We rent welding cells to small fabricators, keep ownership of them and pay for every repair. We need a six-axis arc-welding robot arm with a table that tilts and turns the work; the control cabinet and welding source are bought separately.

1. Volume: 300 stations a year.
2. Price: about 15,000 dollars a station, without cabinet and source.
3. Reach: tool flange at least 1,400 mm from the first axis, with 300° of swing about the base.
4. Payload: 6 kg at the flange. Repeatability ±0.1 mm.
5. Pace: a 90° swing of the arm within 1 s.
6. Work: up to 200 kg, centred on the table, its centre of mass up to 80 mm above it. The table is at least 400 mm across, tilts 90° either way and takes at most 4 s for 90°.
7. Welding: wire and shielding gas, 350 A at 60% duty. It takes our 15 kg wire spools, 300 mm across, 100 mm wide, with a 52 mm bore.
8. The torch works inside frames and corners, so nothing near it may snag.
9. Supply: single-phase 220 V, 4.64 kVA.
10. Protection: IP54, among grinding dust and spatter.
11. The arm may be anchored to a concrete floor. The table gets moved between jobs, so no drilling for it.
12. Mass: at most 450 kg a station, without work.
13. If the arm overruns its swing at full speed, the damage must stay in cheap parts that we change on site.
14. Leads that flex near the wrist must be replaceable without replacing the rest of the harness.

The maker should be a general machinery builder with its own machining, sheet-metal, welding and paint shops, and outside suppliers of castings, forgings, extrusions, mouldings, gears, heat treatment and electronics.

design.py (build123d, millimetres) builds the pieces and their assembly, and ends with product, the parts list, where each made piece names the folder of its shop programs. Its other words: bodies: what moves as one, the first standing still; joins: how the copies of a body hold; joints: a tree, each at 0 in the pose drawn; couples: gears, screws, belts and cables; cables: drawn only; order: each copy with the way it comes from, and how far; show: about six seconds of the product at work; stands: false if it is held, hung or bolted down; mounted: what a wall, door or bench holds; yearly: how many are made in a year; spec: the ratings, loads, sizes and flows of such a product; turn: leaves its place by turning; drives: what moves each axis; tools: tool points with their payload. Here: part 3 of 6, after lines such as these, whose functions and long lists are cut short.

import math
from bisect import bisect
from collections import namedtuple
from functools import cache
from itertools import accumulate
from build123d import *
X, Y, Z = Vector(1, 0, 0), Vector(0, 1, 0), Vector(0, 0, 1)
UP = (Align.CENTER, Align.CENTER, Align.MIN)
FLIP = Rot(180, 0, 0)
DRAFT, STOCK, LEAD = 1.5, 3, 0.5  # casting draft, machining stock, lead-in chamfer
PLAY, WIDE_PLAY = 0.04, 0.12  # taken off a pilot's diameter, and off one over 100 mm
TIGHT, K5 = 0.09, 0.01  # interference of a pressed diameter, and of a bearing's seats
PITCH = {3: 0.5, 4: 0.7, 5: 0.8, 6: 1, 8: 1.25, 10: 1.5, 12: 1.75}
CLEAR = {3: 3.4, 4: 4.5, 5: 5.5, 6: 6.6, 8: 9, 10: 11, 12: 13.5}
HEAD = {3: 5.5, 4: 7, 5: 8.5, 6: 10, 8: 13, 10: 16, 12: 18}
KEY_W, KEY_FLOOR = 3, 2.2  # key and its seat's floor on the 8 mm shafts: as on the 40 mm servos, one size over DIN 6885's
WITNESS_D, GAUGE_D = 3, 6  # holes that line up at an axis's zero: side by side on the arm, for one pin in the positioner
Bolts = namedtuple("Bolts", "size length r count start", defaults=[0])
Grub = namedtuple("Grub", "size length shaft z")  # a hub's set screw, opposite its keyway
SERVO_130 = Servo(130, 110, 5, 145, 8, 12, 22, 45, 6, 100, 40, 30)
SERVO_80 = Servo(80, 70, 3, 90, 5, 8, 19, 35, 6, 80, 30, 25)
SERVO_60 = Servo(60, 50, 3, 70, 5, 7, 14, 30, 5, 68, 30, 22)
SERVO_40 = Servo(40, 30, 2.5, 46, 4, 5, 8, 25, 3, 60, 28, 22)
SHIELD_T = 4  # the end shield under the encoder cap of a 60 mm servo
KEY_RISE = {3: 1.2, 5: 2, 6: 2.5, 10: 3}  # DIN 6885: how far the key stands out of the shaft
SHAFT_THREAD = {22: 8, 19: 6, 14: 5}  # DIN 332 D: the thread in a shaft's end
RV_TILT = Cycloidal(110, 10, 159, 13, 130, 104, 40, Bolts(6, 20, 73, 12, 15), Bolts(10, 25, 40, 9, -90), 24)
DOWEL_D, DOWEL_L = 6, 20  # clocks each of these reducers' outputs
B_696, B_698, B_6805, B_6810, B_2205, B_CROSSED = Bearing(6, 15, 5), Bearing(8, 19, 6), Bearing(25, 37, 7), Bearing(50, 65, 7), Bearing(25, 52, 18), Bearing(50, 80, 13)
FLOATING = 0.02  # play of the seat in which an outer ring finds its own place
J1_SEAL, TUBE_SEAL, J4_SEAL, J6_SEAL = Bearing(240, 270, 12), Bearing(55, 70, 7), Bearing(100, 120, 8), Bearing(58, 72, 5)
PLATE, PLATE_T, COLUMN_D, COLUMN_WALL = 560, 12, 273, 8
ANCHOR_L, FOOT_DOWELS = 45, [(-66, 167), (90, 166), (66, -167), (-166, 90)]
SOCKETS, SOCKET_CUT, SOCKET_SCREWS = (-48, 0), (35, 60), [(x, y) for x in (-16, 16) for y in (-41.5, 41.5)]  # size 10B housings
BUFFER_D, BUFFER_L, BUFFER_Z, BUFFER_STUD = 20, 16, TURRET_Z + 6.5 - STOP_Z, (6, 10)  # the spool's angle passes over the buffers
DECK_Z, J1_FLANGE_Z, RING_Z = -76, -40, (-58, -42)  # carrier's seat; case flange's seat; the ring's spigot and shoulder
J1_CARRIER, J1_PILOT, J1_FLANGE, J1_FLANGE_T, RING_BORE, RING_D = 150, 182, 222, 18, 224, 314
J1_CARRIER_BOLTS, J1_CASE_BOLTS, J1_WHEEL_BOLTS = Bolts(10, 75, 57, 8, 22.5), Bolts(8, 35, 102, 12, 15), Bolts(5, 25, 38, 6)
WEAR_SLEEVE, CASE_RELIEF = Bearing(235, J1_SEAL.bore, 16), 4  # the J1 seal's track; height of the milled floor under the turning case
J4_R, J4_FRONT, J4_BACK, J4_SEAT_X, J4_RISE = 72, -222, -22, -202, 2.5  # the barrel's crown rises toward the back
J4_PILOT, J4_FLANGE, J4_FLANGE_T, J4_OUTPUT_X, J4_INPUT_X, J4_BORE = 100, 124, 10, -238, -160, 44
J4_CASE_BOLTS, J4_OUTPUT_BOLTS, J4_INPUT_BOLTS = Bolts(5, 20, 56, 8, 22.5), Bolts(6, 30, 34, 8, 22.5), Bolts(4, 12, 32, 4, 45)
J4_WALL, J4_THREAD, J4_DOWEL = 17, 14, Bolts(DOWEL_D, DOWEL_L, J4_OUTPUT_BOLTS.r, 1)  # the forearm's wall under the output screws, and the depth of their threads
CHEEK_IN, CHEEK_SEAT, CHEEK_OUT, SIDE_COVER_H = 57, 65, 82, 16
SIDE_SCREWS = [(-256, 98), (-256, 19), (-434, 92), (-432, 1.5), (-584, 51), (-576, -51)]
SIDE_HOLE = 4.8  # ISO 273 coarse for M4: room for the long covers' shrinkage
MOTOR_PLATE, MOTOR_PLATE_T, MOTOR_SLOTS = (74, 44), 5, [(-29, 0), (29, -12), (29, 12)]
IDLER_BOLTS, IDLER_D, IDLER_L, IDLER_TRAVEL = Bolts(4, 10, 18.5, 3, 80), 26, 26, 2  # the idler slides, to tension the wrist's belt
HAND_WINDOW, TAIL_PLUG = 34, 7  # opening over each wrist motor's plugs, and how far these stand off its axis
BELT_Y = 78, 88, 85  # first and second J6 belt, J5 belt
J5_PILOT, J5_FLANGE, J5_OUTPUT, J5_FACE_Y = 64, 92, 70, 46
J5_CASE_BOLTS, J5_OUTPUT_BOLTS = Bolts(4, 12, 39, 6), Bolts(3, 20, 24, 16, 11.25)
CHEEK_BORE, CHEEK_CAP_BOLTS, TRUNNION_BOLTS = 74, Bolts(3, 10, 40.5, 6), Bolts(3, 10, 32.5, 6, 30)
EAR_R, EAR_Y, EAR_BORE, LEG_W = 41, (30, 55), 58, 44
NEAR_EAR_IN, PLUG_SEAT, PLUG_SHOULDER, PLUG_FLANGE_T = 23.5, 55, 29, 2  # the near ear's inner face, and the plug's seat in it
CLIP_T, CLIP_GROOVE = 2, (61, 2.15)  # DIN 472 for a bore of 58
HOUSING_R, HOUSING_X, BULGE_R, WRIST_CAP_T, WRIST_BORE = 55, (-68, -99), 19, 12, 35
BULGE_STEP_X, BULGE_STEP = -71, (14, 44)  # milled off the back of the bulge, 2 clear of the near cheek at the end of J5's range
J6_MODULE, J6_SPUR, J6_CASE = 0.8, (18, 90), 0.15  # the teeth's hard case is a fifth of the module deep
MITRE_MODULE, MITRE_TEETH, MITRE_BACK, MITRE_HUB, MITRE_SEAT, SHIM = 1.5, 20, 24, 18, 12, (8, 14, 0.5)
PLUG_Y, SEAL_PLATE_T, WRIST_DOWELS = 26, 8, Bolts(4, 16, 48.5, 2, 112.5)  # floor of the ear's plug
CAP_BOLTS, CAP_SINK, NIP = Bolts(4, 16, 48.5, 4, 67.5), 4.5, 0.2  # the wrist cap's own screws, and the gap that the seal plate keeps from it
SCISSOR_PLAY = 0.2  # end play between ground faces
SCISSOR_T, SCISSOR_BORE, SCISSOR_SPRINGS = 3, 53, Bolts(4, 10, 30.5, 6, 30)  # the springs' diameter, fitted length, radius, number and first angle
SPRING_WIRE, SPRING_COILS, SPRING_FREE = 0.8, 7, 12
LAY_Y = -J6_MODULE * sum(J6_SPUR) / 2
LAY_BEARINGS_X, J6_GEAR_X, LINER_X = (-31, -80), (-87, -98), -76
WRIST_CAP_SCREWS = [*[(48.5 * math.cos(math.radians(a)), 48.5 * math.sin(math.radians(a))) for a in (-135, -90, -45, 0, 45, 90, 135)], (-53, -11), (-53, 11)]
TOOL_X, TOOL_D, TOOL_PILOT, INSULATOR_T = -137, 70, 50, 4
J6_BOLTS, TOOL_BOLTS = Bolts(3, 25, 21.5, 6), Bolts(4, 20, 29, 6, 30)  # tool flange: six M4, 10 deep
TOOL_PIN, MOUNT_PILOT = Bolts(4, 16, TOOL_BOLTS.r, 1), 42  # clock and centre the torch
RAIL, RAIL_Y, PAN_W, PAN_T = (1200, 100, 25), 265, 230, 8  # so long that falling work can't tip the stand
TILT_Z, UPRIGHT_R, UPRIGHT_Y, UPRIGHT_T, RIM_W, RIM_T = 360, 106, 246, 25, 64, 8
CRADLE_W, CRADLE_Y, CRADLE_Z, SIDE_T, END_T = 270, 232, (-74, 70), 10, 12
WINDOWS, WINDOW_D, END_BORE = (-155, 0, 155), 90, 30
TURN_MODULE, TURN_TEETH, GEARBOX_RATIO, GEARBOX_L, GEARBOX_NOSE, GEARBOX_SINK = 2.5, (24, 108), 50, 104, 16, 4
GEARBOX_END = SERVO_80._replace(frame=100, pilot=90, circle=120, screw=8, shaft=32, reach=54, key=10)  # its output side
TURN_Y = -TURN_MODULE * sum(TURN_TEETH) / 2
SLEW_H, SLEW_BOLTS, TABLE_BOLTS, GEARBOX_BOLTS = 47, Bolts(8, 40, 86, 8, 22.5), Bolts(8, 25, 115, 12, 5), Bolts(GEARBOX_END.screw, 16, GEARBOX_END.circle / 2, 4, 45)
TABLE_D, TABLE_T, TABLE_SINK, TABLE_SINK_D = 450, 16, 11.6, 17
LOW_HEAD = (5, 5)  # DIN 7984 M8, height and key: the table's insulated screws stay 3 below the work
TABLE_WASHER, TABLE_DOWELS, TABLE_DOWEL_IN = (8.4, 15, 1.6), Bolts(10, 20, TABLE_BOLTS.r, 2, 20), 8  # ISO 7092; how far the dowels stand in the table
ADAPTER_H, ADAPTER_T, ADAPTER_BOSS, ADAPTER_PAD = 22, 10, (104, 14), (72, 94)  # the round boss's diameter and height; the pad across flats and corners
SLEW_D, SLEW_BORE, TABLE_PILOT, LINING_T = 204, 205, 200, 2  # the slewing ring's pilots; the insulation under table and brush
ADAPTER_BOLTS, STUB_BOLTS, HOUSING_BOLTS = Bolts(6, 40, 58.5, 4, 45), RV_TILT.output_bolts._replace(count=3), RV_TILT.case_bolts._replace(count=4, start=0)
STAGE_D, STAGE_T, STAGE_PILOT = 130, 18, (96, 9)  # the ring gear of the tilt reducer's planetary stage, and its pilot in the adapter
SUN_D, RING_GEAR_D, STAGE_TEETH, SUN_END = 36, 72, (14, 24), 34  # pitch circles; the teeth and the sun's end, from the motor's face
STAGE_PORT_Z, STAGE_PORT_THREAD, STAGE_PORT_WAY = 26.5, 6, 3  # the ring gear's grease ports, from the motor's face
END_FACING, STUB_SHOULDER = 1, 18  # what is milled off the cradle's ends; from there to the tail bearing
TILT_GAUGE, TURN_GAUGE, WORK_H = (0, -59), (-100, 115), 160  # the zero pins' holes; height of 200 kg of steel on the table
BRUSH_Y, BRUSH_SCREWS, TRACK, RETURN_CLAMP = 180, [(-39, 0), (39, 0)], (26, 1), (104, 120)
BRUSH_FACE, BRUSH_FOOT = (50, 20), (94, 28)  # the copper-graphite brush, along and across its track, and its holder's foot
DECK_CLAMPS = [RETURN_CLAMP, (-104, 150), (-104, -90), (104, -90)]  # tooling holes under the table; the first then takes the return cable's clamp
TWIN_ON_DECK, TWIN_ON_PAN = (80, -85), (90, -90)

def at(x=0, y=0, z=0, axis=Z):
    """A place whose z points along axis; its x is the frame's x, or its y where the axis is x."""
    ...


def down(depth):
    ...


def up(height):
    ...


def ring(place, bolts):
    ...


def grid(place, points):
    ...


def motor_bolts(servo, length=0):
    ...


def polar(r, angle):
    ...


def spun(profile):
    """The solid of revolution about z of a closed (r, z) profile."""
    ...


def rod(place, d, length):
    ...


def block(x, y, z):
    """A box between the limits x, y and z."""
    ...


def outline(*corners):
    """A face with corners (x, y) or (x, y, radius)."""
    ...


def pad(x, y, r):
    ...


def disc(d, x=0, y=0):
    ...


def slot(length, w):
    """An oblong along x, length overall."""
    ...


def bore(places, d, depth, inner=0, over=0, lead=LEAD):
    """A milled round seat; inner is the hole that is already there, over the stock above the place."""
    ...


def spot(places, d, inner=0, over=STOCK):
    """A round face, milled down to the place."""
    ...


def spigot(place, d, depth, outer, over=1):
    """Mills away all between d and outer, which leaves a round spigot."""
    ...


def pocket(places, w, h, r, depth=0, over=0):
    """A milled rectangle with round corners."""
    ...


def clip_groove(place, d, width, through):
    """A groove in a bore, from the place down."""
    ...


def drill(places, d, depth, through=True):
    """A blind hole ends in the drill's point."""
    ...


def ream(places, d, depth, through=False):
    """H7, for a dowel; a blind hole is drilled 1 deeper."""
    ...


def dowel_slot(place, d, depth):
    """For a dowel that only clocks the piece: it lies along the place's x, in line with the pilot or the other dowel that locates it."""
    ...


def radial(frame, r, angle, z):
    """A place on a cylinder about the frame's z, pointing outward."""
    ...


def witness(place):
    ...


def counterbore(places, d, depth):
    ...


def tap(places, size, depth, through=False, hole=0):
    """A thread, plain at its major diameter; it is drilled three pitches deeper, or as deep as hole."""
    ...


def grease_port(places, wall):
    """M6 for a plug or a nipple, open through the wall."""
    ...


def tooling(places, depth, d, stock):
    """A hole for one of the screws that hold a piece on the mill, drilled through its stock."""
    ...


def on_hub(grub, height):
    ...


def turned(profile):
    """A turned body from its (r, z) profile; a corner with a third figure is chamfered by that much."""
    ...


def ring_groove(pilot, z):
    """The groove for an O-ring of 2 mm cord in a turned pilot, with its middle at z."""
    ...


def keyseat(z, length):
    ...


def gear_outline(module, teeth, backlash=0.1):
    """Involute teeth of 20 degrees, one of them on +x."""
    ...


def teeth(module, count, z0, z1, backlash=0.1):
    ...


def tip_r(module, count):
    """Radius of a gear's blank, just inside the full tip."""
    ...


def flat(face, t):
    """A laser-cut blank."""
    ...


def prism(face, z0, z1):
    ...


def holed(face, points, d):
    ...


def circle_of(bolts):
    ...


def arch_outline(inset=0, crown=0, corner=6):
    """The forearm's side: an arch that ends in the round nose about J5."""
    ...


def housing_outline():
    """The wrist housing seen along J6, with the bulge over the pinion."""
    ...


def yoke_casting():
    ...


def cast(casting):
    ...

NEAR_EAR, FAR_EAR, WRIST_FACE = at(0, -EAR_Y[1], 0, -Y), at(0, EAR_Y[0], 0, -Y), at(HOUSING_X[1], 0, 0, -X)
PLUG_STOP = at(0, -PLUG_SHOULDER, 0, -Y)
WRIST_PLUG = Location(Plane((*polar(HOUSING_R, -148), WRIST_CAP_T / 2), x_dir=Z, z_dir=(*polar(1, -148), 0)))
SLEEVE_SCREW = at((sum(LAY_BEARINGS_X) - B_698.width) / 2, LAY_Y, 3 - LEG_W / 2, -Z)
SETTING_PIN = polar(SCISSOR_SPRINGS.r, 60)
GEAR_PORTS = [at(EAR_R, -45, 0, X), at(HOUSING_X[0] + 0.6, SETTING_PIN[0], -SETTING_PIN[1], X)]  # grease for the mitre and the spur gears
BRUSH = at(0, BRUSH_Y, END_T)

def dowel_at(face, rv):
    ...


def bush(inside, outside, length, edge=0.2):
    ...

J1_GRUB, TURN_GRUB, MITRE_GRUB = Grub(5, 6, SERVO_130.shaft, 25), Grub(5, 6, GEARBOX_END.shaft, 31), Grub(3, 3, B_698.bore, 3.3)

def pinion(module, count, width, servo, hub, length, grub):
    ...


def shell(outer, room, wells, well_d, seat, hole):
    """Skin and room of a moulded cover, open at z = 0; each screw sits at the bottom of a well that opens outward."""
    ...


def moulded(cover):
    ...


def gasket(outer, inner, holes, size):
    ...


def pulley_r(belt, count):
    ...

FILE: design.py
@cache
def near_shell():
    level = lambda z, inset: (up(z) * arch_outline(inset)).outer_wire()
    h, w = SIDE_COVER_H, 2.5
    outer = Solid.make_loft([level(0, 0), level(0.45 * h, 1), level(0.8 * h, 4.5), level(0.97 * h, 10), level(h, 14)])
    room = Solid.make_loft([level(-0.5, w), level(0.42 * h, 1 + w), level(0.7 * h, 6.3), level(0.97 * h - w, 10.7), level(h - w, 14)])
    outward = (45, -45, 105, -72, 95, -85)
    return shell(outer, room, [Pos(x, z) * Rot(0, 0, a) for (x, z), a in zip(SIDE_SCREWS, outward)], 8.5, 3, SIDE_HOLE)


def far_shell():
    return [solid.mirror(Plane.XZ) for solid in near_shell()]


def make_side_gasket():
    return gasket(arch_outline(), arch_outline(5.8), SIDE_SCREWS, 4)


def make_near_cover():
    return moulded(near_shell)


def make_far_cover():
    return moulded(far_shell)


def make_motor_plate():
    w, h = MOTOR_PLATE[0] / 2, MOTOR_PLATE[1] / 2
    with BuildPart() as part:
        plate = pad((-w, w), (-h, h), 5) - [Pos(x, y) * slot(8, CLEAR[4]) for x, y in MOTOR_SLOTS]  # slots tension the belt
        flat(holed(plate.face(), [(0, 0)], SERVO_40.pilot + 0.3), MOTOR_PLATE_T)
        tap(ring(FLIP, motor_bolts(SERVO_40)), 4, MOTOR_PLATE_T, through=True)
    return part.part


def make_idler_seat():
    """A bearing goes in from each end, up to the shoulder between them."""
    seat, body, outer, inner = (B_698.outside - K5) / 2, IDLER_D / 2, 3 - B_698.width, B_698.width - IDLER_L
    with BuildPart() as part:
        turned([(seat, -IDLER_L, LEAD), (body, -IDLER_L, LEAD), (body, 0), (24, 0, 0.3), (24, 3, 0.3), (seat, 3, LEAD), (seat, outer), (8.2, outer), (8.2, inner), (seat, inner)])
        pocket(grid(up(3), circle_of(IDLER_BOLTS)), CLEAR[4] + IDLER_TRAVEL, CLEAR[4], 2.2, depth=3.3)
    return part.part


JOURNAL, TAIL_JOURNAL, COLLAR, HUB_SEAT = (B_698.bore + 0.008) / 2, (B_696.bore + 0.008) / 2, 5.25, (B_698.bore - 0.01) / 2  # radii on the three small shafts
IDLER_KEY, SHORT_KEY, COLLAR_L = ((BELT_Y[0] + BELT_Y[1]) / 2 - CHEEK_SEAT, 16), 8, 2.8
IDLER_END, END_WASHER = IDLER_L + 0.1, (4.3, 12, 1)  # the washer seats on the shaft, and leaves the bearings 0.1 of end play


def make_idler_shaft():
    pulleys, end = BELT_Y[0] - 4 - CHEEK_SEAT, BELT_Y[1] + 4 - CHEEK_SEAT
    with BuildPart() as part:
        turned([(0, -IDLER_END), (JOURNAL, -IDLER_END, 0.3), (JOURNAL, 3), (COLLAR, 3), (COLLAR, pulleys), (HUB_SEAT, pulleys), (HUB_SEAT, end, 0.3), (0, end)])
        keyseat(*IDLER_KEY)
        tap(at(0, 0, -IDLER_END, -Z), 4, 9)
    return part.part


def make_cheek_cap():
    """The J5 reducer locates the yoke; this bearing's outer ring slides, 1 short of the floor."""
    seat, pilot, floor = (B_6805.outside + FLOATING) / 2, (CHEEK_BORE - PLAY) / 2, LEAD + B_6805.width + 1
    with BuildPart() as part:
        turned([(27, -2.5, LEAD), (pilot, -2.5, LEAD), (pilot, 0), (44, 0, 0.3), (44, 4, 0.3), (23, 4), (23, floor + 2, 1), (16.8, floor + 2), (16.8, floor), (seat, floor),
                (seat, 0, LEAD), (27, 0)])
        drill(ring(up(4), CHEEK_CAP_BOLTS), CLEAR[3], 4)
    return part.part


# ---------------------------------------------------------------- wrist and J6

CROSS_Z = MITRE_BACK - LAY_Y - EAR_Y[1]  # from the near ear's face to the back of the cross shaft's mitre gear
CROSS_PULLEY_Z = BELT_Y[1] - EAR_Y[1] - CROSS_Z  # from there to its belt
CROSS_TAIL_Z = PLUG_Y - 0.5 - EAR_Y[1] - CROSS_Z  # and to the shoulder of its bearing in the ear's plug
GEAR_W, GEAR_SHOULDER = J6_GEAR_X[0] - J6_GEAR_X[1] - SCISSOR_T, J6_GEAR_X[0] - HOUSING_X[1]
SCISSOR_W, PLUG_RING_Z = GEAR_SHOULDER - GEAR_W - SCISSOR_PLAY, 0.4


def make_yoke():
    far_face, lay = at(0, J5_FACE_Y + 1.5, 0, Y), WRIST_FACE * Pos(LAY_Y, 0)
    with BuildPart() as part:
        cast(yoke_casting)
        spot(WRIST_FACE, 2 * (BULGE_R - LAY_Y) + 4)
        bore(WRIST_FACE, 76, 13)
        bore(WRIST_FACE * down(13), WRIST_BORE + 0.6, 20, lead=0)  # a gap seal round the liner
        bore(lay, B_698.outside - K5, LAY_BEARINGS_X[0] - HOUSING_X[1])
        drill(lay, 17.6, -HOUSING_X[1] - 24)
        tap(grid(WRIST_FACE, WRIST_CAP_SCREWS), 4, 12)
        tap(ring(WRIST_FACE, CAP_BOLTS), CAP_BOLTS.size, 12)
        ream(ring(WRIST_FACE, WRIST_DOWELS), WRIST_DOWELS.size, WRIST_DOWELS.length / 2)
        grease_port(GEAR_PORTS[0], EAR_R - EAR_BORE / 2)
        grease_port(GEAR_PORTS[1], 18)
        witness(at(0, J5_FACE_Y - 3, -EAR_R, -Z))
        tap(SLEEVE_SCREW, 4, 10, through=True)
        spot(NEAR_EAR, 2 * EAR_R + 4)
        pocket(NEAR_EAR * Pos(BULGE_STEP_X + BULGE_STEP[0] / 2, 0), *BULGE_STEP, 6.5, over=math.ceil(BULGE_R - LAY_Y - EAR_Y[1]))
        bore(NEAR_EAR, EAR_BORE, EAR_Y[1] - PLUG_SHOULDER)
        bore(PLUG_STOP, PLUG_SEAT, PLUG_SHOULDER - NEAR_EAR_IN + 2)
        clip_groove(PLUG_STOP * up(PLUG_FLANGE_T + CLIP_GROOVE[1]), *CLIP_GROOVE, EAR_BORE)
        spot(FAR_EAR, PLUG_SEAT - 0.6, over=5)
        tap(ring(NEAR_EAR, TRUNNION_BOLTS), 3, 9)
        spot(far_face, 2 * EAR_R + 4)
        bore(far_face, J5_OUTPUT, 1.5, lead=0.3)
        drill(ring(far_face * down(1.5), J5_OUTPUT_BOLTS), CLEAR[3], J5_FACE_Y - EAR_Y[0])
    return part.part


def make_trunnion():
    seat, pilot, journal, floor = (B_698.outside - K5) / 2, (EAR_BORE - PLAY) / 2, (B_6805.bore + K5) / 2, CROSS_Z + COLLAR_L + B_698.width
    shoulder = CHEEK_SEAT + LEAD - EAR_Y[1]
    with BuildPart() as part:
        turned([(21, -2, LEAD), (pilot, -2, LEAD), (pilot, 0), (36, 0, 0.3), (36, 3.5, 0.3), (25, 3.5), (25, 9, 1), (14.2, 9), (14.2, shoulder), (journal, shoulder),
                (journal, 23, LEAD), (8.2, 23), (8.2, floor), (seat, floor), (seat, 6.3, LEAD), (21, 6.3)])
        drill(ring(up(3.5), TRUNNION_BOLTS), CLEAR[3], 3.5)
    return part.part


def make_ear_plug():
    """Shuts the mitre gears' grease in, and carries the cross shaft's floating bearing. It slips in up to the ear's shoulder, where a circlip keeps it,
    and comes out again for the yoke's screws."""
    pilot, flange, shoulder = (PLUG_SEAT - PLAY) / 2, EAR_BORE / 2 - 0.1, PLUG_SHOULDER - PLUG_Y
    top = shoulder + PLUG_FLANGE_T
    with BuildPart() as part:
        turned([(0, -8), (11, -8, 2), (11, -3), (pilot, -3, LEAD), (pilot, shoulder), (flange, shoulder), (flange, top, 0.3), (0, top)])
        ring_groove(PLUG_SEAT, PLUG_RING_Z)
        bore(up(top), 46, top)
        bore(Pos(), B_696.outside + FLOATING, B_696.width + 1.2)
    return part.part


def make_cross_shaft():
    """z = 0 is the back of its mitre gear, which lies between two bearings 50 apart; the collar leads the gear's thrust into the outer one."""
    seat, end, tail, tip = COLLAR_L + B_698.width, CROSS_PULLEY_Z + 5, CROSS_TAIL_Z, CROSS_TAIL_Z - B_696.width
    with BuildPart() as part:
        turned([(0, tip), (TAIL_JOURNAL, tip, 0.3), (TAIL_JOURNAL, tail), (HUB_SEAT, tail, 0.2), (HUB_SEAT, SHIM[2]), (COLLAR, SHIM[2]), (COLLAR, COLLAR_L), (JOURNAL, COLLAR_L), (JOURNAL, seat),
                (HUB_SEAT, seat), (HUB_SEAT, end, 0.3), (0, end)])
        keyseat(-MITRE_SEAT / 2, SHORT_KEY)
        keyseat(CROSS_PULLEY_Z, SHORT_KEY)
    return part.part


def make_lay_shaft():
    """z runs from the J5 axis toward the flange."""
    tip, (z0, z1), collar = tip_r(J6_MODULE, J6_SPUR[0]), (-x for x in J6_GEAR_X), B_698.width - LAY_BEARINGS_X[1]
    with BuildPart() as part:
        turned([(0, MITRE_BACK - MITRE_SEAT), (HUB_SEAT, MITRE_BACK - MITRE_SEAT, 0.3), (HUB_SEAT, MITRE_BACK), (JOURNAL, MITRE_BACK), (JOURNAL, collar), (COLLAR, collar), (COLLAR, z0),
                (tip, z0, 0.3), (tip, z1, 0.3), (0, z1)])
        keyseat(MITRE_BACK - MITRE_SEAT / 2, SHORT_KEY)
        teeth(J6_MODULE, J6_SPUR[0], z0, z1, 0.05)
    return part.part


LAY_GAP = LAY_BEARINGS_X[0] - LAY_BEARINGS_X[1] - B_698.width


def make_gear_spacer():
    return bush(B_698.bore + 0.2, 2 * COLLAR, -LAY_BEARINGS_X[0] - MITRE_BACK - SHIM[2])


def make_lay_spacer():
    return bush(B_698.bore + 0.2, 2 * COLLAR, LAY_GAP)


def make_lay_sleeve():
    """Between the outer rings; its set screw takes the mitre gear's thrust."""
    return bush(15, B_698.outside - PLAY, LAY_GAP)


def spring_pockets(face):
    """Each takes half a spring's thickness, and bears on the end of it that lies toward the pocket's own -y, along the circle."""
    d, fitted = SCISSOR_SPRINGS[:2]
    seat, free = -fitted / 2 - 0.56, SPRING_FREE - fitted / 2 + 1  # the spring's rim stops in the round corners
    pocket([p * Pos(0, (seat + free) / 2) for p in ring(face, SCISSOR_SPRINGS)], d + 0.2, free - seat, 1, depth=d / 2 + 0.1)


def make_hollow_gear():
    tip, w, hub, inside = tip_r(J6_MODULE, J6_SPUR[1]), GEAR_W, (B_CROSSED.bore + K5) / 2, WRIST_BORE / 2
    shoulder, neck = GEAR_SHOULDER, (SCISSOR_BORE - PLAY) / 2
    with BuildPart() as part:
        turned([(inside, 0, 1), (tip, 0, 0.3), (tip, w, 0.3), (neck, w), (neck, shoulder, 0.3), (hub, shoulder), (hub, shoulder + 11, LEAD), (inside, shoulder + 11, LEAD)])
        tap(ring(up(shoulder + 11), J6_BOLTS), 3, 10)
        spring_pockets(up(w))
        drill(at(*SETTING_PIN, 0, -Z), 3, w)
        teeth(J6_MODULE, J6_SPUR[1], 0, w, 0.05)
    return part.part


def make_scissor_gear():
    """Its springs turn it against the hollow gear with 6.4 N m, so that the two grip the pinion's teeth without play.
    A 3 mm pin holds them in line while they go in, and is drawn out through the yoke's grease port"""
    tip, inside, t = tip_r(J6_MODULE, J6_SPUR[1]), SCISSOR_BORE / 2, SCISSOR_T
    with BuildPart() as part:
        turned([(inside, 0, 0.3), (tip, 0, 0.3), (tip, t, 0.3), (29, t), (29, SCISSOR_W), (inside, SCISSOR_W)])
        spring_pockets(FLIP)
        drill(at(*SETTING_PIN, 0, -Z), 3, SCISSOR_W)
        teeth(J6_MODULE, J6_SPUR[1], 0, t, 0.05)
    return part.part


def make_scissor_spring():
    d, fitted = SCISSOR_SPRINGS[:2]
    with BuildPart() as part:
        extrude(disc(d) - disc(d - 2 * SPRING_WIRE), fitted, dir=Z)
    return part.part


def make_wrist_cap():
    """Two dowels, in a hole and a slot that are cut in one set-up with the bearing's seat, fix the spur gears' centre distance."""
    under, (locating, clocking) = at(axis=-Z), ring(Pos(), WRIST_DOWELS)
    with BuildPart() as part:
        extrude(housing_outline(), WRIST_CAP_T, dir=Z)
        bore(under, B_CROSSED.outside - K5, WRIST_CAP_T + 1)
        drill(grid(under, WRIST_CAP_SCREWS), CLEAR[4], WRIST_CAP_T)
        counterbore(ring(up(WRIST_CAP_T), CAP_BOLTS), 8, CAP_SINK)
        drill(ring(up(WRIST_CAP_T - CAP_SINK), CAP_BOLTS), CLEAR[CAP_BOLTS.size], WRIST_CAP_T - CAP_SINK)
        ream(locating * FLIP, WRIST_DOWELS.size, WRIST_CAP_T, through=True)
        dowel_slot(clocking * FLIP, WRIST_DOWELS.size, WRIST_DOWELS.length / 2)
        grease_port(WRIST_PLUG, HOUSING_R - B_CROSSED.outside / 2)
        witness(radial(Pos(), HOUSING_R, 60, WRIST_CAP_T / 2))
    return part.part


def make_seal_plate():
    """Stands clear of the wrist cap, so that all nine screws press the J6 bearing's outer ring onto the yoke; the ring centres it."""
    under, proud = at(axis=-Z), B_CROSSED.width - WRIST_CAP_T - NIP
    with BuildPart() as part:
        extrude(housing_outline(), SEAL_PLATE_T, dir=Z)
        bore(under, B_CROSSED.outside, proud, lead=0.3)
        bore(under * down(proud), J6_SEAL.outside, J6_SEAL.width + 1, lead=0.3)
        bore(under * down(proud + J6_SEAL.width + 1), J6_SEAL.bore + 2, 3, lead=0)
        drill(grid(under, WRIST_CAP_SCREWS), CLEAR[4], SEAL_PLATE_T)
    return part.part


FLANGE_X = HOUSING_X[1] - B_CROSSED.width


def make_tool_flange():
    inside, pilot, face = WRIST_BORE / 2, (B_CROSSED.bore - PLAY) / 2, FLANGE_X - TOOL_X
    with BuildPart() as part:
        turned([(inside, -1.5, 0.3), (pilot, -1.5, 0.3), (pilot, 0), (J6_SEAL.bore / 2, 0, LEAD), (J6_SEAL.bore / 2, 10), (TOOL_D / 2, 10, LEAD), (TOOL_D / 2, face, LEAD),
                (TOOL_PILOT / 2, face, 0.3), (TOOL_PILOT / 2, face - 2.5), (inside, face - 2.5, 0.3)])
        counterbore(ring(up(face - 2.5), J6_BOLTS), 6, face - 17)
        drill(ring(up(14.5), J6_BOLTS), CLEAR[3], 16)
        tap(ring(up(face), TOOL_BOLTS), 4, 10)
        ream(ring(up(face), TOOL_PIN), TOOL_PIN.size, (TOOL_PIN.length - INSULATOR_T) / 2)
        witness(radial(Pos(), TOOL_D / 2, 60, 15))
    return part.part


def make_wrist_liner():
    """Keeps the torch cable off the steel of the hollow wrist; the insulator traps its flange."""
    r, length = (WRIST_BORE + TIGHT) / 2, LINER_X - TOOL_X - 2.5
    with BuildPart() as part:
        turned([(r - 2.5, 0, 1), (r, 0, LEAD), (r, length), (r + 2, length), (r + 2, length + 1), (r - 2.5, length + 1, 1)])
    return part.part


def make_insulator():
    """Keeps the welding current out of the wrist."""
    inside, pilot, outer = WRIST_BORE / 2, (TOOL_PILOT - PLAY) / 2, (MOUNT_PILOT - PLAY) / 2
    with BuildPart() as part:
        turned([(inside, -1.4), (pilot, -1.4, 0.3), (pilot, 0), (TOOL_D / 2 + 1, 0), (TOOL_D / 2 + 1, INSULATOR_T), (outer, INSULATOR_T), (outer, INSULATOR_T + 2, 0.3),
                (inside, INSULATOR_T + 2)])
        ream(ring(up(INSULATOR_T), TOOL_PIN), TOOL_PIN.size, INSULATOR_T, through=True)
        drill(ring(up(INSULATOR_T), TOOL_BOLTS), CLEAR[4], INSULATOR_T)
    return part.part


# ---------------------------------------------------------------- positioner

UPRIGHT_H, PLATE_R = TILT_Z - RAIL[2], UPRIGHT_R - RIM_T
SILL = (2 * PLATE_R, 35, RIM_T)
DECK_T = END_T


def bar(length, w, h):
    with BuildPart() as part:
        Box(length, w, h, align=UP)
    return part.part


def make_rail():
    return bar(*RAIL)


def make_sill():
    return bar(*SILL)


def make_pan():
    with BuildPart() as part:
        flat(outline(*[(sx * PAN_W / 2, sy * (RAIL_Y - RAIL[1] / 2)) for sx, sy in ((-1, -1), (1, -1), (1, 1), (-1, 1))]), PAN_T)
        tap(at(*TWIN_ON_PAN, PAN_T), 6, PAN_T, through=True)
    return part.part

def arch(r):
    legs = Wire.make_polygon([(-r, 0), (-r, -UPRIGHT_H), (r, -UPRIGHT_H), (r, 0)], close=False)
    return Face(Wire([*legs.edges(), Edge.make_three_point_arc((r, 0), (0, r), (-r, 0))]))


def make_upright():
    """Each seat faces outward and all its holes go through, so that both are cut in line from outside once the frame is welded.
    The reducer's screws pass the plain holes from inside; the tail housing's go into the tapped ones."""
    rv, web = RV_TILT, UPRIGHT_T - RV_TILT.thick
    with BuildPart() as part:
        flat(holed(arch(PLATE_R), [(0, 0)], rv.nose - 8), UPRIGHT_T)
        bore(up(UPRIGHT_T), rv.flange + 1, rv.thick, inner=rv.nose - 8)
        bore(up(web), rv.nose, web + 0.5, inner=rv.nose - 8)
        drill(ring(up(web), rv.case_bolts), CLEAR[rv.case_bolts.size], web)
        tap(ring(up(web), HOUSING_BOLTS), HOUSING_BOLTS.size, web, through=True)
    return part.part


def make_rim():
    with BuildPart() as part:
        extrude(arch(UPRIGHT_R) - arch(PLATE_R), RIM_W, dir=Z)
    return part.part


def rectangle(x, y):
    return outline((x[0], y[0]), (x[1], y[0]), (x[1], y[1]), (x[0], y[1]))


def make_cradle_side():
    with BuildPart() as part:
        flat(holed(rectangle((-CRADLE_Y, CRADLE_Y), CRADLE_Z), [(y, -3) for y in WINDOWS], WINDOW_D), SIDE_T)
    return part.part


def make_cradle_end():
    """Faced, bored and drilled in line with its fellow once the cradle is welded."""
    half, seat, t = CRADLE_W / 2 - SIDE_T, up(END_T - END_FACING), END_T - END_FACING
    with BuildPart() as part:
        flat(holed(rectangle((-half, half), CRADLE_Z), [(0, 0)], END_BORE - 6), END_T)
        spot(seat, RV_TILT.carrier + 4, inner=END_BORE - 6, over=END_FACING)
        bore(seat, END_BORE, t + 0.5, inner=END_BORE - 6)
        drill(ring(seat, RV_TILT.output_bolts), CLEAR[RV_TILT.output_bolts.size], t)
        dowel_slot(dowel_at(seat, RV_TILT), DOWEL_D, t)
        ream(at(*TILT_GAUGE, END_T), GAUGE_D, END_T, through=True)
    return part.part


def make_deck():
    """The seats of slewing ring and gearbox are milled in one set-up after welding, which fixes the gears' centre distance."""
    half, gearbox, pilot = CRADLE_W / 2 - SIDE_T, at(0, TURN_Y, DECK_T), GEARBOX_END.pilot
    with BuildPart() as part:
        plate = holed(rectangle((-half, half), (END_T - CRADLE_Y, CRADLE_Y - END_T)), [(0, 0)], 130)
        flat(holed(holed(plate, [(0, BRUSH_Y)], 24), [(0, TURN_Y)], pilot - 4), DECK_T)
        tap([*grid(BRUSH, BRUSH_SCREWS), at(*TWIN_ON_DECK, DECK_T)], 6, DECK_T, through=True)
        tooling(grid(up(DECK_T), DECK_CLAMPS), DECK_T, CLEAR[6], 0)
        drill(at(*TURN_GAUGE, DECK_T), GAUGE_D, DECK_T)
        bore(gearbox, pilot, DECK_T + 0.5, inner=pilot - 4)
        counterbore(ring(gearbox, GEARBOX_BOLTS), 15, GEARBOX_SINK)
        drill(ring(gearbox * down(GEARBOX_SINK), GEARBOX_BOLTS), CLEAR[GEARBOX_BOLTS.size], DECK_T - GEARBOX_SINK)
        tap(ring(up(DECK_T), SLEW_BOLTS), 8, DECK_T, through=True)
        bore(up(DECK_T), SLEW_D, LINING_T, inner=130)
    return part.part


def make_table():
    """The earth brush runs on the milled track underneath, which is masked from the paint like the work's seat."""
    with BuildPart() as part:
        flat(disc(TABLE_D), TABLE_T)
        drill(ring(up(TABLE_T), TABLE_BOLTS), TABLE_BOLTS.size + 2, TABLE_T)
        drill(at(*TURN_GAUGE, 0, -Z), GAUGE_D, 8, through=False)
        bore(FLIP, TABLE_PILOT, 2.5)
        spigot(FLIP, 2 * BRUSH_Y - TRACK[0], TRACK[1], 2 * BRUSH_Y + TRACK[0], over=0.01)
        ream([p * FLIP for p in ring(Pos(), TABLE_DOWELS)], TABLE_DOWELS.size, TABLE_DOWEL_IN + 0.5)
        counterbore(ring(up(TABLE_T), TABLE_BOLTS), TABLE_SINK_D, TABLE_SINK)
    return part.part


def make_table_lining():
    """Centres the table on the slewing ring and insulates it, so that all the welding current leaves by the brush."""
    lower, upper, t = (SLEW_BORE - WIDE_PLAY) / 2, (TABLE_PILOT - WIDE_PLAY) / 2, LINING_T
    with BuildPart() as part:
        turned([(92, -5), (lower, -5, LEAD), (lower, 0), (128, 0), (128, t), (upper, t), (upper, t + 2, LEAD), (92, t + 2)])
        drill(ring(up(t), TABLE_BOLTS), TABLE_BOLTS.size + 2, t)
        drill(ring(up(t), TABLE_DOWELS), CLEAR[TABLE_DOWELS.size], t)
    return part.part


def make_brush_pad():
    """Keeps the welding return off the cradle and the motors' earth."""
    a, b = (side / 2 + 3 for side in BRUSH_FOOT)
    with BuildPart() as part:
        flat(holed(holed(pad((-a, a), (-b, b), 3), BRUSH_SCREWS, 8), [(0, 0)], 17), LINING_T)
    return part.part


def make_turn_pinion():
    return pinion(TURN_MODULE, TURN_TEETH[0], 26, GEARBOX_END, 48, 36, TURN_GRUB)


def make_motor_adapter():
    recess, deep, flange, pilot, t = STAGE_PILOT[0] / 2, STAGE_PILOT[1] + 0.5, STAGE_D / 2, SERVO_60.pilot / 2, ADAPTER_T
    (boss, step), (flats, corners) = ADAPTER_BOSS, ADAPTER_PAD
    with BuildPart() as part:
        turned([(recess, 0, 1), (flange, 0, LEAD), (flange, t, LEAD), (boss / 2, t), (boss / 2, step, 1), (corners / 2, step), (corners / 2, ADAPTER_H, LEAD), (pilot, ADAPTER_H, LEAD),
                (pilot, deep), (recess, deep)])
        for turn in (0, 90):
            pocket(ring(up(step), Bolts(0, 0, flats / 2 + 9, 2, turn)), 18, corners - 10, 8.5, over=ADAPTER_H - step)
        drill(ring(up(t), ADAPTER_BOLTS._replace(count=24)), CLEAR[6], t)
        tap(ring(up(ADAPTER_H), motor_bolts(SERVO_60)), 5, ADAPTER_H - deep, through=True)
    return part.part


def make_stub_axle():
    pilot, journal, end = (END_BORE - PLAY) / 2, (B_2205.bore + K5) / 2, STUB_SHOULDER + B_2205.width
    with BuildPart() as part:
        turned([(0, -4), (pilot, -4, LEAD), (pilot, 0), (50, 0, LEAD), (50, 14, LEAD), (16, 14), (16, STUB_SHOULDER), (journal, STUB_SHOULDER), (journal, end, 1), (0, end)])
        tap(ring(up(14), STUB_BOLTS), STUB_BOLTS.size, 14, through=True)
    return part.part


def make_bearing_housing():
    """The self-aligning bearing slides in its seat, so that the reducer alone locates the cradle."""
    seat, pilot, flange, t = (B_2205.outside + FLOATING) / 2, (RV_TILT.nose - WIDE_PLAY) / 2, RV_TILT.flange / 2, RV_TILT.thick
    with BuildPart() as part:
        turned([(seat, -11, 1), (pilot, -11, 1), (pilot, 0), (flange, 0, LEAD), (flange, t, LEAD), (23, t, LEAD), (23, t - 2), (seat, t - 2)])
        drill(ring(up(t), HOUSING_BOLTS), CLEAR[6], t)
        ream(at(*TILT_GAUGE, t), GAUGE_D, t + 11, through=True)
    return part.part


# ---------------------------------------------------------------- bought pieces, modelled simply


def hexagon(across, z0, z1):
    return prism(outline(*[polar(across / math.sqrt(3), 60 * k) for k in range(6)]), z0, z1)


def tube(inside, outside, z0, z1):
    return spun([(inside / 2, z0), (outside / 2, z0), (outside / 2, z1), (inside / 2, z1)])


def unit(solids, hollows=()):
    with BuildPart() as part:
        add(list(solids))
        if hollows:
            add(list(hollows), mode=Mode.SUBTRACT)
    return part.part


def shank(size, length):
    end = min(0.12 * size, 0.6)
    return [(0, -length), (size / 2 - end, -length), (size / 2, end - length), (size / 2, 0)]


@cache
def cap_screw(size, length):
    r, key = HEAD[size] / 2, {3: 2.5, 4: 3, 5: 4, 6: 5, 8: 6, 10: 8, 12: 10}[size]
    return unit([spun([*shank(size, length), (r, 0), (r, 0.9 * size), (r - 0.1 * size, size), (0, size)])], [hexagon(key, 0.45 * size, size + 1)])


@cache
def low_screw(size, length):
    r, (h, key) = HEAD[size] / 2, LOW_HEAD
    return unit([spun([*shank(size, length), (r, 0), (r, h - 0.1 * size), (r - 0.1 * size, h), (0, h)])], [hexagon(key, 0.25 * h, h + 1)])


@cache
def hex_bolt(size, length):
    return unit([spun([*shank(size, length), (0, 0)]), hexagon(HEAD[size], 0, {8: 5.3, 12: 7.5}[size])])


@cache
def set_screw(size, length):
    return unit([spun([*shank(size, length), (0, 0)])], [hexagon(size / 2, -0.4 * length, 1)])


@cache
def nut(size):
    return unit([hexagon(HEAD[size], 0, {8: 6.8, 12: 10.8}[size])], [rod(down(1), size, 20)])


def make_anchor():
    """Stud, washer and nut; the 80 mm that stand in the concrete are left off"""
    return unit([rod(Pos(), 12, ANCHOR_L), rod(up(PLATE_T), 24, 2.5), hexagon(HEAD[12], PLATE_T + 2.5, PLATE_T + 13.3)])


@cache
def ring_of(inside, outside, length):
    return unit([tube(inside, outside, 0, length)])


@cache
def inner_ring(bearing):
    return ring_of(bearing.bore, bearing.bore + 0.32 * (bearing.outside - bearing.bore), bearing.width)


@cache
def outer_ring(bearing):
    return ring_of(bearing.bore + 0.32 * (bearing.outside - bearing.bore) + 0.6, bearing.outside, bearing.width)


@cache
def lip_seal(seal):
    """The lip is drawn 0.2 into its shaft."""
    r, out, w = seal.bore / 2, seal.outside / 2, seal.width
    return unit([spun([(out, 0), (out, w), (r + 1, w), (r - 0.2, 0.35 * w), (r + 1.5, 0.2 * w), (r + 2.4, w - 1.5), (out - 1.5, w - 1.5), (out - 1.5, 0)])])


@cache
def o_ring(pilot):
    return unit([Solid.make_torus((pilot - 3) / 2 + 1, 1)])


def o_groove(pilot):
    return tube(pilot - 3, pilot + 2, -7.4, -4.6)


def threads_of(places, size, depth):
    return [dict(male=False, d=size, pitch=PITCH[size], **{"from": p.position, "to": (p * down(depth)).position}) for p in places]


def sockets(places, size, depth):
    return [rod(p * down(depth), size, depth + 0.01) for p in places]


def key(servo, z0, z1, play=0):
    return block((0, servo.shaft / 2 + KEY_RISE[servo.key] + play), (-servo.key / 2, servo.key / 2), (z0, z1))


def servo_outline(servo, relieved=True):
    half, cut = servo.frame / 2, servo.frame * (0.108 if servo is SERVO_130 else 0.06)
    face = outline(*[(x * sx, y * sy) for sx, sy, way in ((1, 1, 1), (-1, 1, -1), (-1, -1, 1), (1, -1, -1)) for x, y in ((half, half - cut), (half - cut, half))[::way]])
    reliefs = [Rot(0, 0, a) * Pos(servo.circle / 2 + 10, 0) * slot(21.5 + HEAD[servo.screw], HEAD[servo.screw] + 1.5) for a in (45, 135, 225, 315)]
    return (face - reliefs).face() if relieved else face


@cache
def stator(servo):
    """The flange's face is z = 0, the shaft points to +z, the plugs to -y."""
    s, half = servo, servo.frame / 2
    plug = [] if s is SERVO_40 else [block((-10, 10), (-half - 13, 1 - half), (-0.75 * s.stator, -0.75 * s.stator + 22))]
    return unit([prism(servo_outline(s, False), -s.flange, 0), prism(servo_outline(s), -s.stator, -s.flange), rod(Pos(), s.pilot - PLAY, s.spigot), *plug],
                [rod(down(s.stator + 1), 0.5 * s.frame + 1, s.stator - s.flange), rod(down(s.flange + 2), s.shaft + 0.4, 40),
                 *[rod(p * down(s.flange + 1), CLEAR[s.screw], s.flange + 2) for p in ring(FLIP * up(s.flange), motor_bolts(s))]])


def shaft_thread(servo):
    size = SHAFT_THREAD.get(servo.shaft)
    return ([up(servo.reach)], size, 3 * size) if size else ([], 0, 0)


@cache
def rotor(servo):
    """Shaft, magnets, brake disc and code disc."""
    s, r, tail = servo, servo.shaft / 2, servo.stator + servo.brake
    discs = [rod(down(z), d * s.frame, t) for z, d, t in ((s.stator - 3, 0.5, s.stator - s.flange - 7), (s.stator + 12, 0.6, 5), (tail + 9, 0.35, 2))]
    return unit([spun([(0, -tail - 9), (r, -tail - 9), (r, s.reach - LEAD), (r - LEAD, s.reach), (0, s.reach)]), key(s, 0.35 * s.reach, s.reach - 2), *discs],
                sockets(*shaft_thread(s)))


@cache
def brake(servo):
    s, tail = servo, servo.stator + servo.brake
    case = rod(down(tail), 118, s.brake) if s is SERVO_130 else prism(servo_outline(s), SHIELD_T * (s is SERVO_60) - tail, -s.stator)
    return unit([case], [rod(down(s.stator + 12.3), 0.6 * s.frame + 1, 13), rod(down(tail + 1), s.shaft + 0.4, s.brake)])


@cache
def end_shield(servo):
    tail = servo.stator + servo.brake
    return unit([prism(servo_outline(servo), -tail, SHIELD_T - tail)], [rod(down(tail + 1), servo.shaft + 0.4, SHIELD_T + 2)])


@cache
def encoder(servo):
    s, tail, half = servo, servo.stator + servo.brake, servo.frame / 2
    end = tail + s.encoder
    shape = (disc(80) if s is SERVO_130 else servo_outline(s)).outer_wire()
    cap = Solid.make_loft([down(tail) * shape, down(end - 2) * shape, down(end) * shape.scale(0.95, about=(0, 0, 0))], ruled=True)
    if s is SERVO_40:  # keyed, latched angle plugs for power and encoder stand on its end
        plugs = [block((-13, 1), (y - 5, y + 5), (-end - 10, 1 - end)) for y in (-TAIL_PLUG, TAIL_PLUG)]
    else:
        plugs = [block((-9, 9), (-min(half, 40) - 9, -20), (2 - end, -tail - 2))]
    heads = ring(FLIP * up(end), Bolts(3, 0, s.circle / 2 - 10, 4, 45)) if s in (SERVO_60, SERVO_80) else []  # the cap's sunk screws
    return unit([cap, *plugs], [rod(down(tail + 12), 0.35 * s.frame + 4, 13), *[p * cut for p in heads for cut in (tube(HEAD[3], 7.5, -3, 1), hexagon(2.5, -2, 1))]])


TILT_THREADS = [(ring(up(RV_TILT.thick), RV_TILT.case_bolts), RV_TILT.case_bolts.size, 10), (ring(FLIP, ADAPTER_BOLTS), ADAPTER_BOLTS.size, 14)]


@cache
def cycloidal_case(rv):
    """z = 0 is the motor's side of the flange."""
    nose = min(rv.thick + 15, rv.face - 3)
    holes = [hole for tapped in TILT_THREADS for hole in sockets(*tapped)] if rv is RV_TILT else sockets(ring(up(rv.thick), rv.case_bolts), CLEAR[rv.case_bolts.size], rv.thick)
    return unit([tube(rv.carrier + 1, rv.pilot - PLAY, -rv.back, 0), tube(rv.carrier + 1, rv.flange, 0, rv.thick), tube(rv.carrier + 1, rv.nose - PLAY, rv.thick, nose),
                 tube(rv.carrier - 10, rv.carrier + 2, -4, rv.thick - 4)],  # the pin ring, between the two main bearings
                [o_groove(rv.pilot), *holes])


@cache
def cycloidal_carrier(rv, servo):
    bolts = rv.output_bolts
    return unit([rod(down(rv.back), rv.carrier - PLAY, rv.back + rv.face), rod(up(rv.face), END_BORE - PLAY, 4)],
                [rod(down(rv.back + 1), servo.shaft + 11, rv.back + rv.face - 7), tube(rv.carrier - 10.1, rv.carrier + 1, -4.05, rv.thick - 3.95),
                 *([rod(down(rv.back + 1), 33, rv.back + 8)] if rv is RV_TILT else []),  # room for the planet carrier's hub
                 *sockets(ring(up(rv.face), bolts), bolts.size, 20), *sockets([dowel_at(up(rv.face), rv)], DOWEL_D, DOWEL_L / 2)])


# The tilt reducer's planetary stage, drawn from the motor's face with its gears at their pitch circles: the sun on the motor's shaft drives three planets
# in the fixed ring, and their carrier turns the cycloidal stage's input gear
TILT_GAP, STAGE_HUB = ADAPTER_H + STAGE_T, (SUN_END + 6, SUN_END + 12)
TILT_PORTS = [radial(Pos(), STAGE_D / 2, angle, STAGE_PORT_Z) for angle in (-90, 90)]  # grease goes in below and comes out on top


def make_tilt_ring_gear():
    (pilot, length), room = STAGE_PILOT, RV_TILT.back + 0.5
    return unit([tube(RING_GEAR_D, pilot - PLAY, ADAPTER_H - length, ADAPTER_H), tube(RING_GEAR_D, STAGE_D, ADAPTER_H, TILT_GAP)],
                [rod(up(TILT_GAP - room), RV_TILT.pilot, room), up(ADAPTER_H) * o_groove(pilot), *sockets(ring(up(TILT_GAP), ADAPTER_BOLTS), CLEAR[6], STAGE_T),
                 *sockets(TILT_PORTS, 6, STAGE_PORT_THREAD), *sockets(TILT_PORTS, STAGE_PORT_WAY, STAGE_D / 2)])


def make_tilt_sun_gear():
    """Keyed to the motor's shaft, and drawn onto its end by a screw."""
    s, (z0, z1) = SERVO_60, STAGE_TEETH
    r, start, hole, sun = s.shaft / 2, s.spigot + 1, CLEAR[SHAFT_THREAD[s.shaft]] / 2, SUN_D / 2
    body = spun([(r + LEAD, start), (r + 5, start), (r + 5, z0), (sun, z0), (sun, z1), (r + 5, z1), (r + 5, SUN_END), (hole, SUN_END), (hole, s.reach), (r, s.reach), (r, start + LEAD)])
    return unit([body], [key(s, 0, s.reach, 0.2)])


def make_tilt_planet_carrier():
    (z0, z1), planet = STAGE_TEETH, (RING_GEAR_D - SUN_D) / 2
    pins, (floor, end), r = ring(up(z0), Bolts(0, 0, (SUN_D + planet) / 2, 3)), STAGE_HUB, SERVO_60.shaft / 2
    web = spun([(r + 6, z1 + 1), (RING_GEAR_D / 2 - 2, z1 + 1), (RING_GEAR_D / 2 - 2, z1 + 5), (16, z1 + 5), (16, end), (r, end), (r, floor), (r + 6, floor)])
    return unit([web, *[rod(p, planet - 0.2, z1 - z0) for p in pins], *[rod(p, 8, z1 - z0 + 2) for p in pins]])


def make_tilt_input_gear():
    """Splined into the planet carrier."""
    r, face = SERVO_60.shaft / 2, TILT_GAP + RV_TILT.face
    return unit([spun([(0, STAGE_HUB[0]), (r, STAGE_HUB[0]), (r, face - 24), (r + 4.5, face - 22), (r + 4.5, face - 10), (r + 3.5, face - 9), (0, face - 9)])])


def draw_screw(rv, servo, gap):
    """Size and length of the screw that draws an input gear onto its motor's shaft, and its head's seat over the motor's face."""
    size = SHAFT_THREAD[servo.shaft]
    seat = gap + rv.face - 10 - size
    return size, 10 * ((seat - servo.reach + 3 * size - 2) // 10), seat


@cache
def input_gear(rv, servo, gap):
    """Comes with the reducer, bored and keyed for the motor, whose face lies gap behind the flange; it seats on the shaft's end."""
    start, r, end = servo.spigot + 1 - gap, servo.shaft / 2, servo.reach - gap
    size, _, seat = draw_screw(rv, servo, gap)
    hole, sink = CLEAR[size] / 2, HEAD[size] / 2 + 0.5
    body = spun([(r + LEAD, start), (r + 5, start), (r + 5, end + 6), (r, end + 11), (r, rv.face - 24), (r + 4.5, rv.face - 22), (r + 4.5, rv.face - 10), (r + 3.5, rv.face - 9),
                 (sink, rv.face - 9), (sink, seat - gap), (hole, seat - gap), (hole, end), (r, end), (r, start + LEAD)])
    return unit([body], [key(servo, start - 1, end, 0.2)])


@cache
def dowel(d, length):
    return unit([spun([(0, 0), (d / 2 - 0.3, 0), (d / 2, 0.8), (d / 2, length - 0.8), (d / 2 - 0.3, length), (0, length)])])


def make_stop_buffer():
    r, (stud, length) = BUFFER_D / 2, BUFFER_STUD
    return unit([spun([(0, -length), (stud / 2, -length), (stud / 2, 0), (r, 0), (r, BUFFER_L - 2), (r - 2, BUFFER_L), (0, BUFFER_L)])])


J1_CASE, J1_TOP = up(J1_FLANGE_Z + J1_FLANGE_T), up(-17)


def make_wear_sleeve():
    (inside, outside, w) = WEAR_SLEEVE
    return unit([spun([(inside / 2, 0), (outside / 2 - 0.8, 0), (outside / 2, 2), (outside / 2, w), (inside / 2, w)])])


def make_j1_case():
    inside = J1_CARRIER + 1
    return unit([tube(inside, J1_PILOT - WIDE_PLAY, -68, -8), tube(inside, J1_FLANGE, J1_FLANGE_Z, J1_FLANGE_Z + J1_FLANGE_T)],
                [up(J1_FLANGE_Z) * o_groove(J1_PILOT), *sockets(ring(J1_CASE, J1_CASE_BOLTS), CLEAR[8], J1_FLANGE_T)])


def make_j1_carrier():
    return unit([tube(58, J1_CARRIER - PLAY, DECK_Z, -6)],
                [rod(down(50), 87, 50), rod(down(40.05), 94.1, 10.1), *sockets(ring(up(-6), J1_CARRIER_BOLTS), 17, 11), *sockets(ring(J1_TOP, J1_CARRIER_BOLTS), CLEAR[10], 60)])


def make_j1_sun():
    return unit([tube(58, 86, -49.5, 0), tube(58, 94, -40, -30), tube(58, 64 - PLAY, 0, 6)], sockets(ring(Pos(), J1_WHEEL_BOLTS), 5, 12))


J4_OUT, J4_IN = up(J4_SEAT_X - J4_OUTPUT_X), FLIP * up(J4_INPUT_X - J4_SEAT_X)


def make_j4_case():
    return unit([tube(83, J4_PILOT - PLAY, -22, 18), tube(83, J4_FLANGE, 0, J4_FLANGE_T)], [o_groove(J4_PILOT), *sockets(ring(up(J4_FLANGE_T), J4_CASE_BOLTS), CLEAR[5], J4_FLANGE_T)])


def make_j4_output():
    return unit([tube(J4_BORE, 82, 2, 20), tube(J4_BORE, J4_PILOT - PLAY, 19, J4_SEAT_X - J4_OUTPUT_X)],
                [*sockets(ring(J4_OUT, J4_OUTPUT_BOLTS), 6, J4_THREAD), *sockets(ring(J4_OUT, J4_DOWEL), DOWEL_D, DOWEL_L / 2)])


def make_j4_input():
    z = J4_SEAT_X - J4_INPUT_X
    return unit([tube(J4_BORE, 82, z, 1.5), tube(J4_BORE, 48 - PLAY, z - 2, z)], sockets(ring(J4_IN, J4_INPUT_BOLTS), 4, 9))


J5_OUT = FLIP * up(CHEEK_IN - J5_FACE_Y)


def make_j5_case():
    return unit([tube(41, J5_FLANGE, -5, 0), tube(41, J5_PILOT - PLAY, 0, 16)], sockets(ring(Pos(), J5_CASE_BOLTS), 4, 5))


def make_j5_output():
    z = J5_FACE_Y - CHEEK_IN
    return unit([rod(up(z), J5_OUTPUT - PLAY, 5.5), rod(up(z), 40, 15)], sockets(ring(J5_OUT, J5_OUTPUT_BOLTS), 3, 5.5))


def make_j5_input():
    return unit([rod(up(4.5), 40, 11), rod(up(5), SERVO_40.shaft, 28), key(SERVO_40, 23, 32)])


def make_mitre_gear():
    """Stock mitre gear with ground teeth, shimmed to 0.03 of backlash; its back is z = 0 and its cone's tip lies at MITRE_BACK."""
    m, r, hub, apex = MITRE_MODULE, MITRE_MODULE * MITRE_TEETH / 2, MITRE_HUB / 2, Vector(0, 0, MITRE_BACK)
    heel = lambda rise, side: Vector(r + rise * m * 0.707, side * m, MITRE_BACK - r + rise * m * 0.707)
    flank = [(-1.25, 0.48), (-0.8, 0.53), (-0.4, 0.635), (0, 0.79), (0.5, 1.04), (1, 1.335), (1.25, 1.5)]
    points = [heel(a, t) for a, t in flank] + [heel(a, -t) for a, t in flank[::-1]]
    gap = Solid.make_loft([Wire.make_polygon([apex + (p - apex) * f for p in points]) for f in (1.08, 0.6)], ruled=True)
    blank = spun([(4, 0), (hub, 0), (hub, 6.5), (12.5, 6.5), (16, 10), (11.1, 14.3), (8.8, MITRE_SEAT), (4, MITRE_SEAT)])
    return unit([blank], [*[Rot(0, 0, 360 * k / MITRE_TEETH) * gap for k in range(MITRE_TEETH)], rod(on_hub(MITRE_GRUB, -1), MITRE_GRUB.size, 7), key(SERVO_40, -1, 14, 0.2)])


@cache
def parallel_key(length):
    return unit([prism(slot(length, KEY_W), 0, KEY_W)])


def belt_length(belt, counts, distance):
    a, b = (belt.pitch * n / (2 * math.pi) for n in counts)
    return 2 * distance + math.pi * (a + b) + (b - a) ** 2 / distance


def timing_belt(belt, counts, a, b):
    """Lies on the tips of two pulleys at a and b; its teeth are not drawn."""
    d = math.dist(a, b)

    def loop(r0, r1):
        turn = math.degrees(math.acos((r0 - r1) / d))
        p, q = (lambda t: polar(r0, t)), (lambda t: Vector(polar(r1, t)) + X * d)
        return Face(Wire([Edge.make_three_point_arc(p(turn), p(180), p(-turn)), Edge.make_line(p(-turn), q(-turn)),
                          Edge.make_three_point_arc(q(-turn), q(0), q(turn)), Edge.make_line(q(turn), p(turn))]))

    r0, r1 = (pulley_r(belt, n) for n in counts)
    band = prism((loop(r0 + belt.back, r1 + belt.back) - loop(r0, r1)).face(), -belt.width / 2, belt.width / 2)
    return unit([Pos(*a) * Rot(0, 0, math.degrees(math.atan2(b[1] - a[1], b[0] - a[0]))) * band])


GEARBOX_GRUB = Grub(5, 6, SERVO_80.shaft + 2 * KEY_RISE[SERVO_80.key], 20 - GEARBOX_L)  # bears on the motor's key


def make_gearbox_case():
    """The port in its side leads to the input hub's set screw."""
    s, g = SERVO_80, GEARBOX_END
    square = lambda frame, z0, z1: prism(pad((-frame / 2, frame / 2), (-frame / 2, frame / 2), 5), z0, z1)
    return unit([square(g.frame, -g.flange, 0), rod(down(GEARBOX_L - 30), 86, GEARBOX_L - 30), square(s.frame, -GEARBOX_L, 30 - GEARBOX_L), rod(Pos(), g.pilot - PLAY, g.spigot),
                 rod(Pos(), 72, GEARBOX_NOSE)],
                [rod(down(GEARBOX_L), 50, GEARBOX_L + GEARBOX_NOSE), rod(down(GEARBOX_L), s.pilot, s.spigot + 0.5), *sockets(ring(Pos(), GEARBOX_BOLTS), g.screw, g.flange),
                 *sockets(ring(FLIP * up(GEARBOX_L), motor_bolts(s)), 5, 14), rod(at(0, 0, GEARBOX_GRUB.z, Y), 8, s.frame)])


def make_gearbox_output():
    g = GEARBOX_END
    return unit([rod(down(60), 49, 60 + GEARBOX_NOSE), rod(Pos(), g.shaft, g.reach), key(g, 22, g.reach - 2)])


def make_gearbox_input():
    return unit([tube(SERVO_80.shaft, 49, 5 - GEARBOX_L, -60.5)], [Rot(0, 0, 180) * key(SERVO_80, -GEARBOX_L, -60, 0.2), rod(on_hub(GEARBOX_GRUB, -1), GEARBOX_GRUB.size, 20)])


def make_slewing_inner():
    return unit([tube(140, SLEW_D - WIDE_PLAY, 0, 38), tube(SLEW_D - 2, SLEW_D + 8, 18, 28)], [*sockets(ring(up(38), SLEW_BOLTS), 14, 9), *sockets(ring(up(29), SLEW_BOLTS), CLEAR[8], 29)])


def make_slewing_gear():
    return unit([prism(gear_outline(TURN_MODULE, TURN_TEETH[1]), 8, SLEW_H)],
                [rod(Pos(), SLEW_BORE, 60), rod(up(17.95), SLEW_D + 8.1, 10.1), *sockets(ring(up(SLEW_H), TABLE_BOLTS), 8, 18),
                 *sockets(ring(up(SLEW_H), TABLE_DOWELS), TABLE_DOWELS.size, TABLE_DOWELS.length - TABLE_DOWEL_IN - LINING_T)])


def make_socket():
    (w, h) = SOCKET_CUT
    return unit([prism(pad((-21.5, 21.5), (-46.5, 46.5), 3), 0, 4), prism(pad((-19, 19), (-36.5, 36.5), 4), 4, 28), prism(pad((1 - w / 2, w / 2 - 1), (1 - h / 2, h / 2 - 1), 2), -17, 0)],
                [prism(pad((-16, 16), (-33, 33), 2), 12, 30), *sockets(grid(up(4), SOCKET_SCREWS), CLEAR[4], 4)])
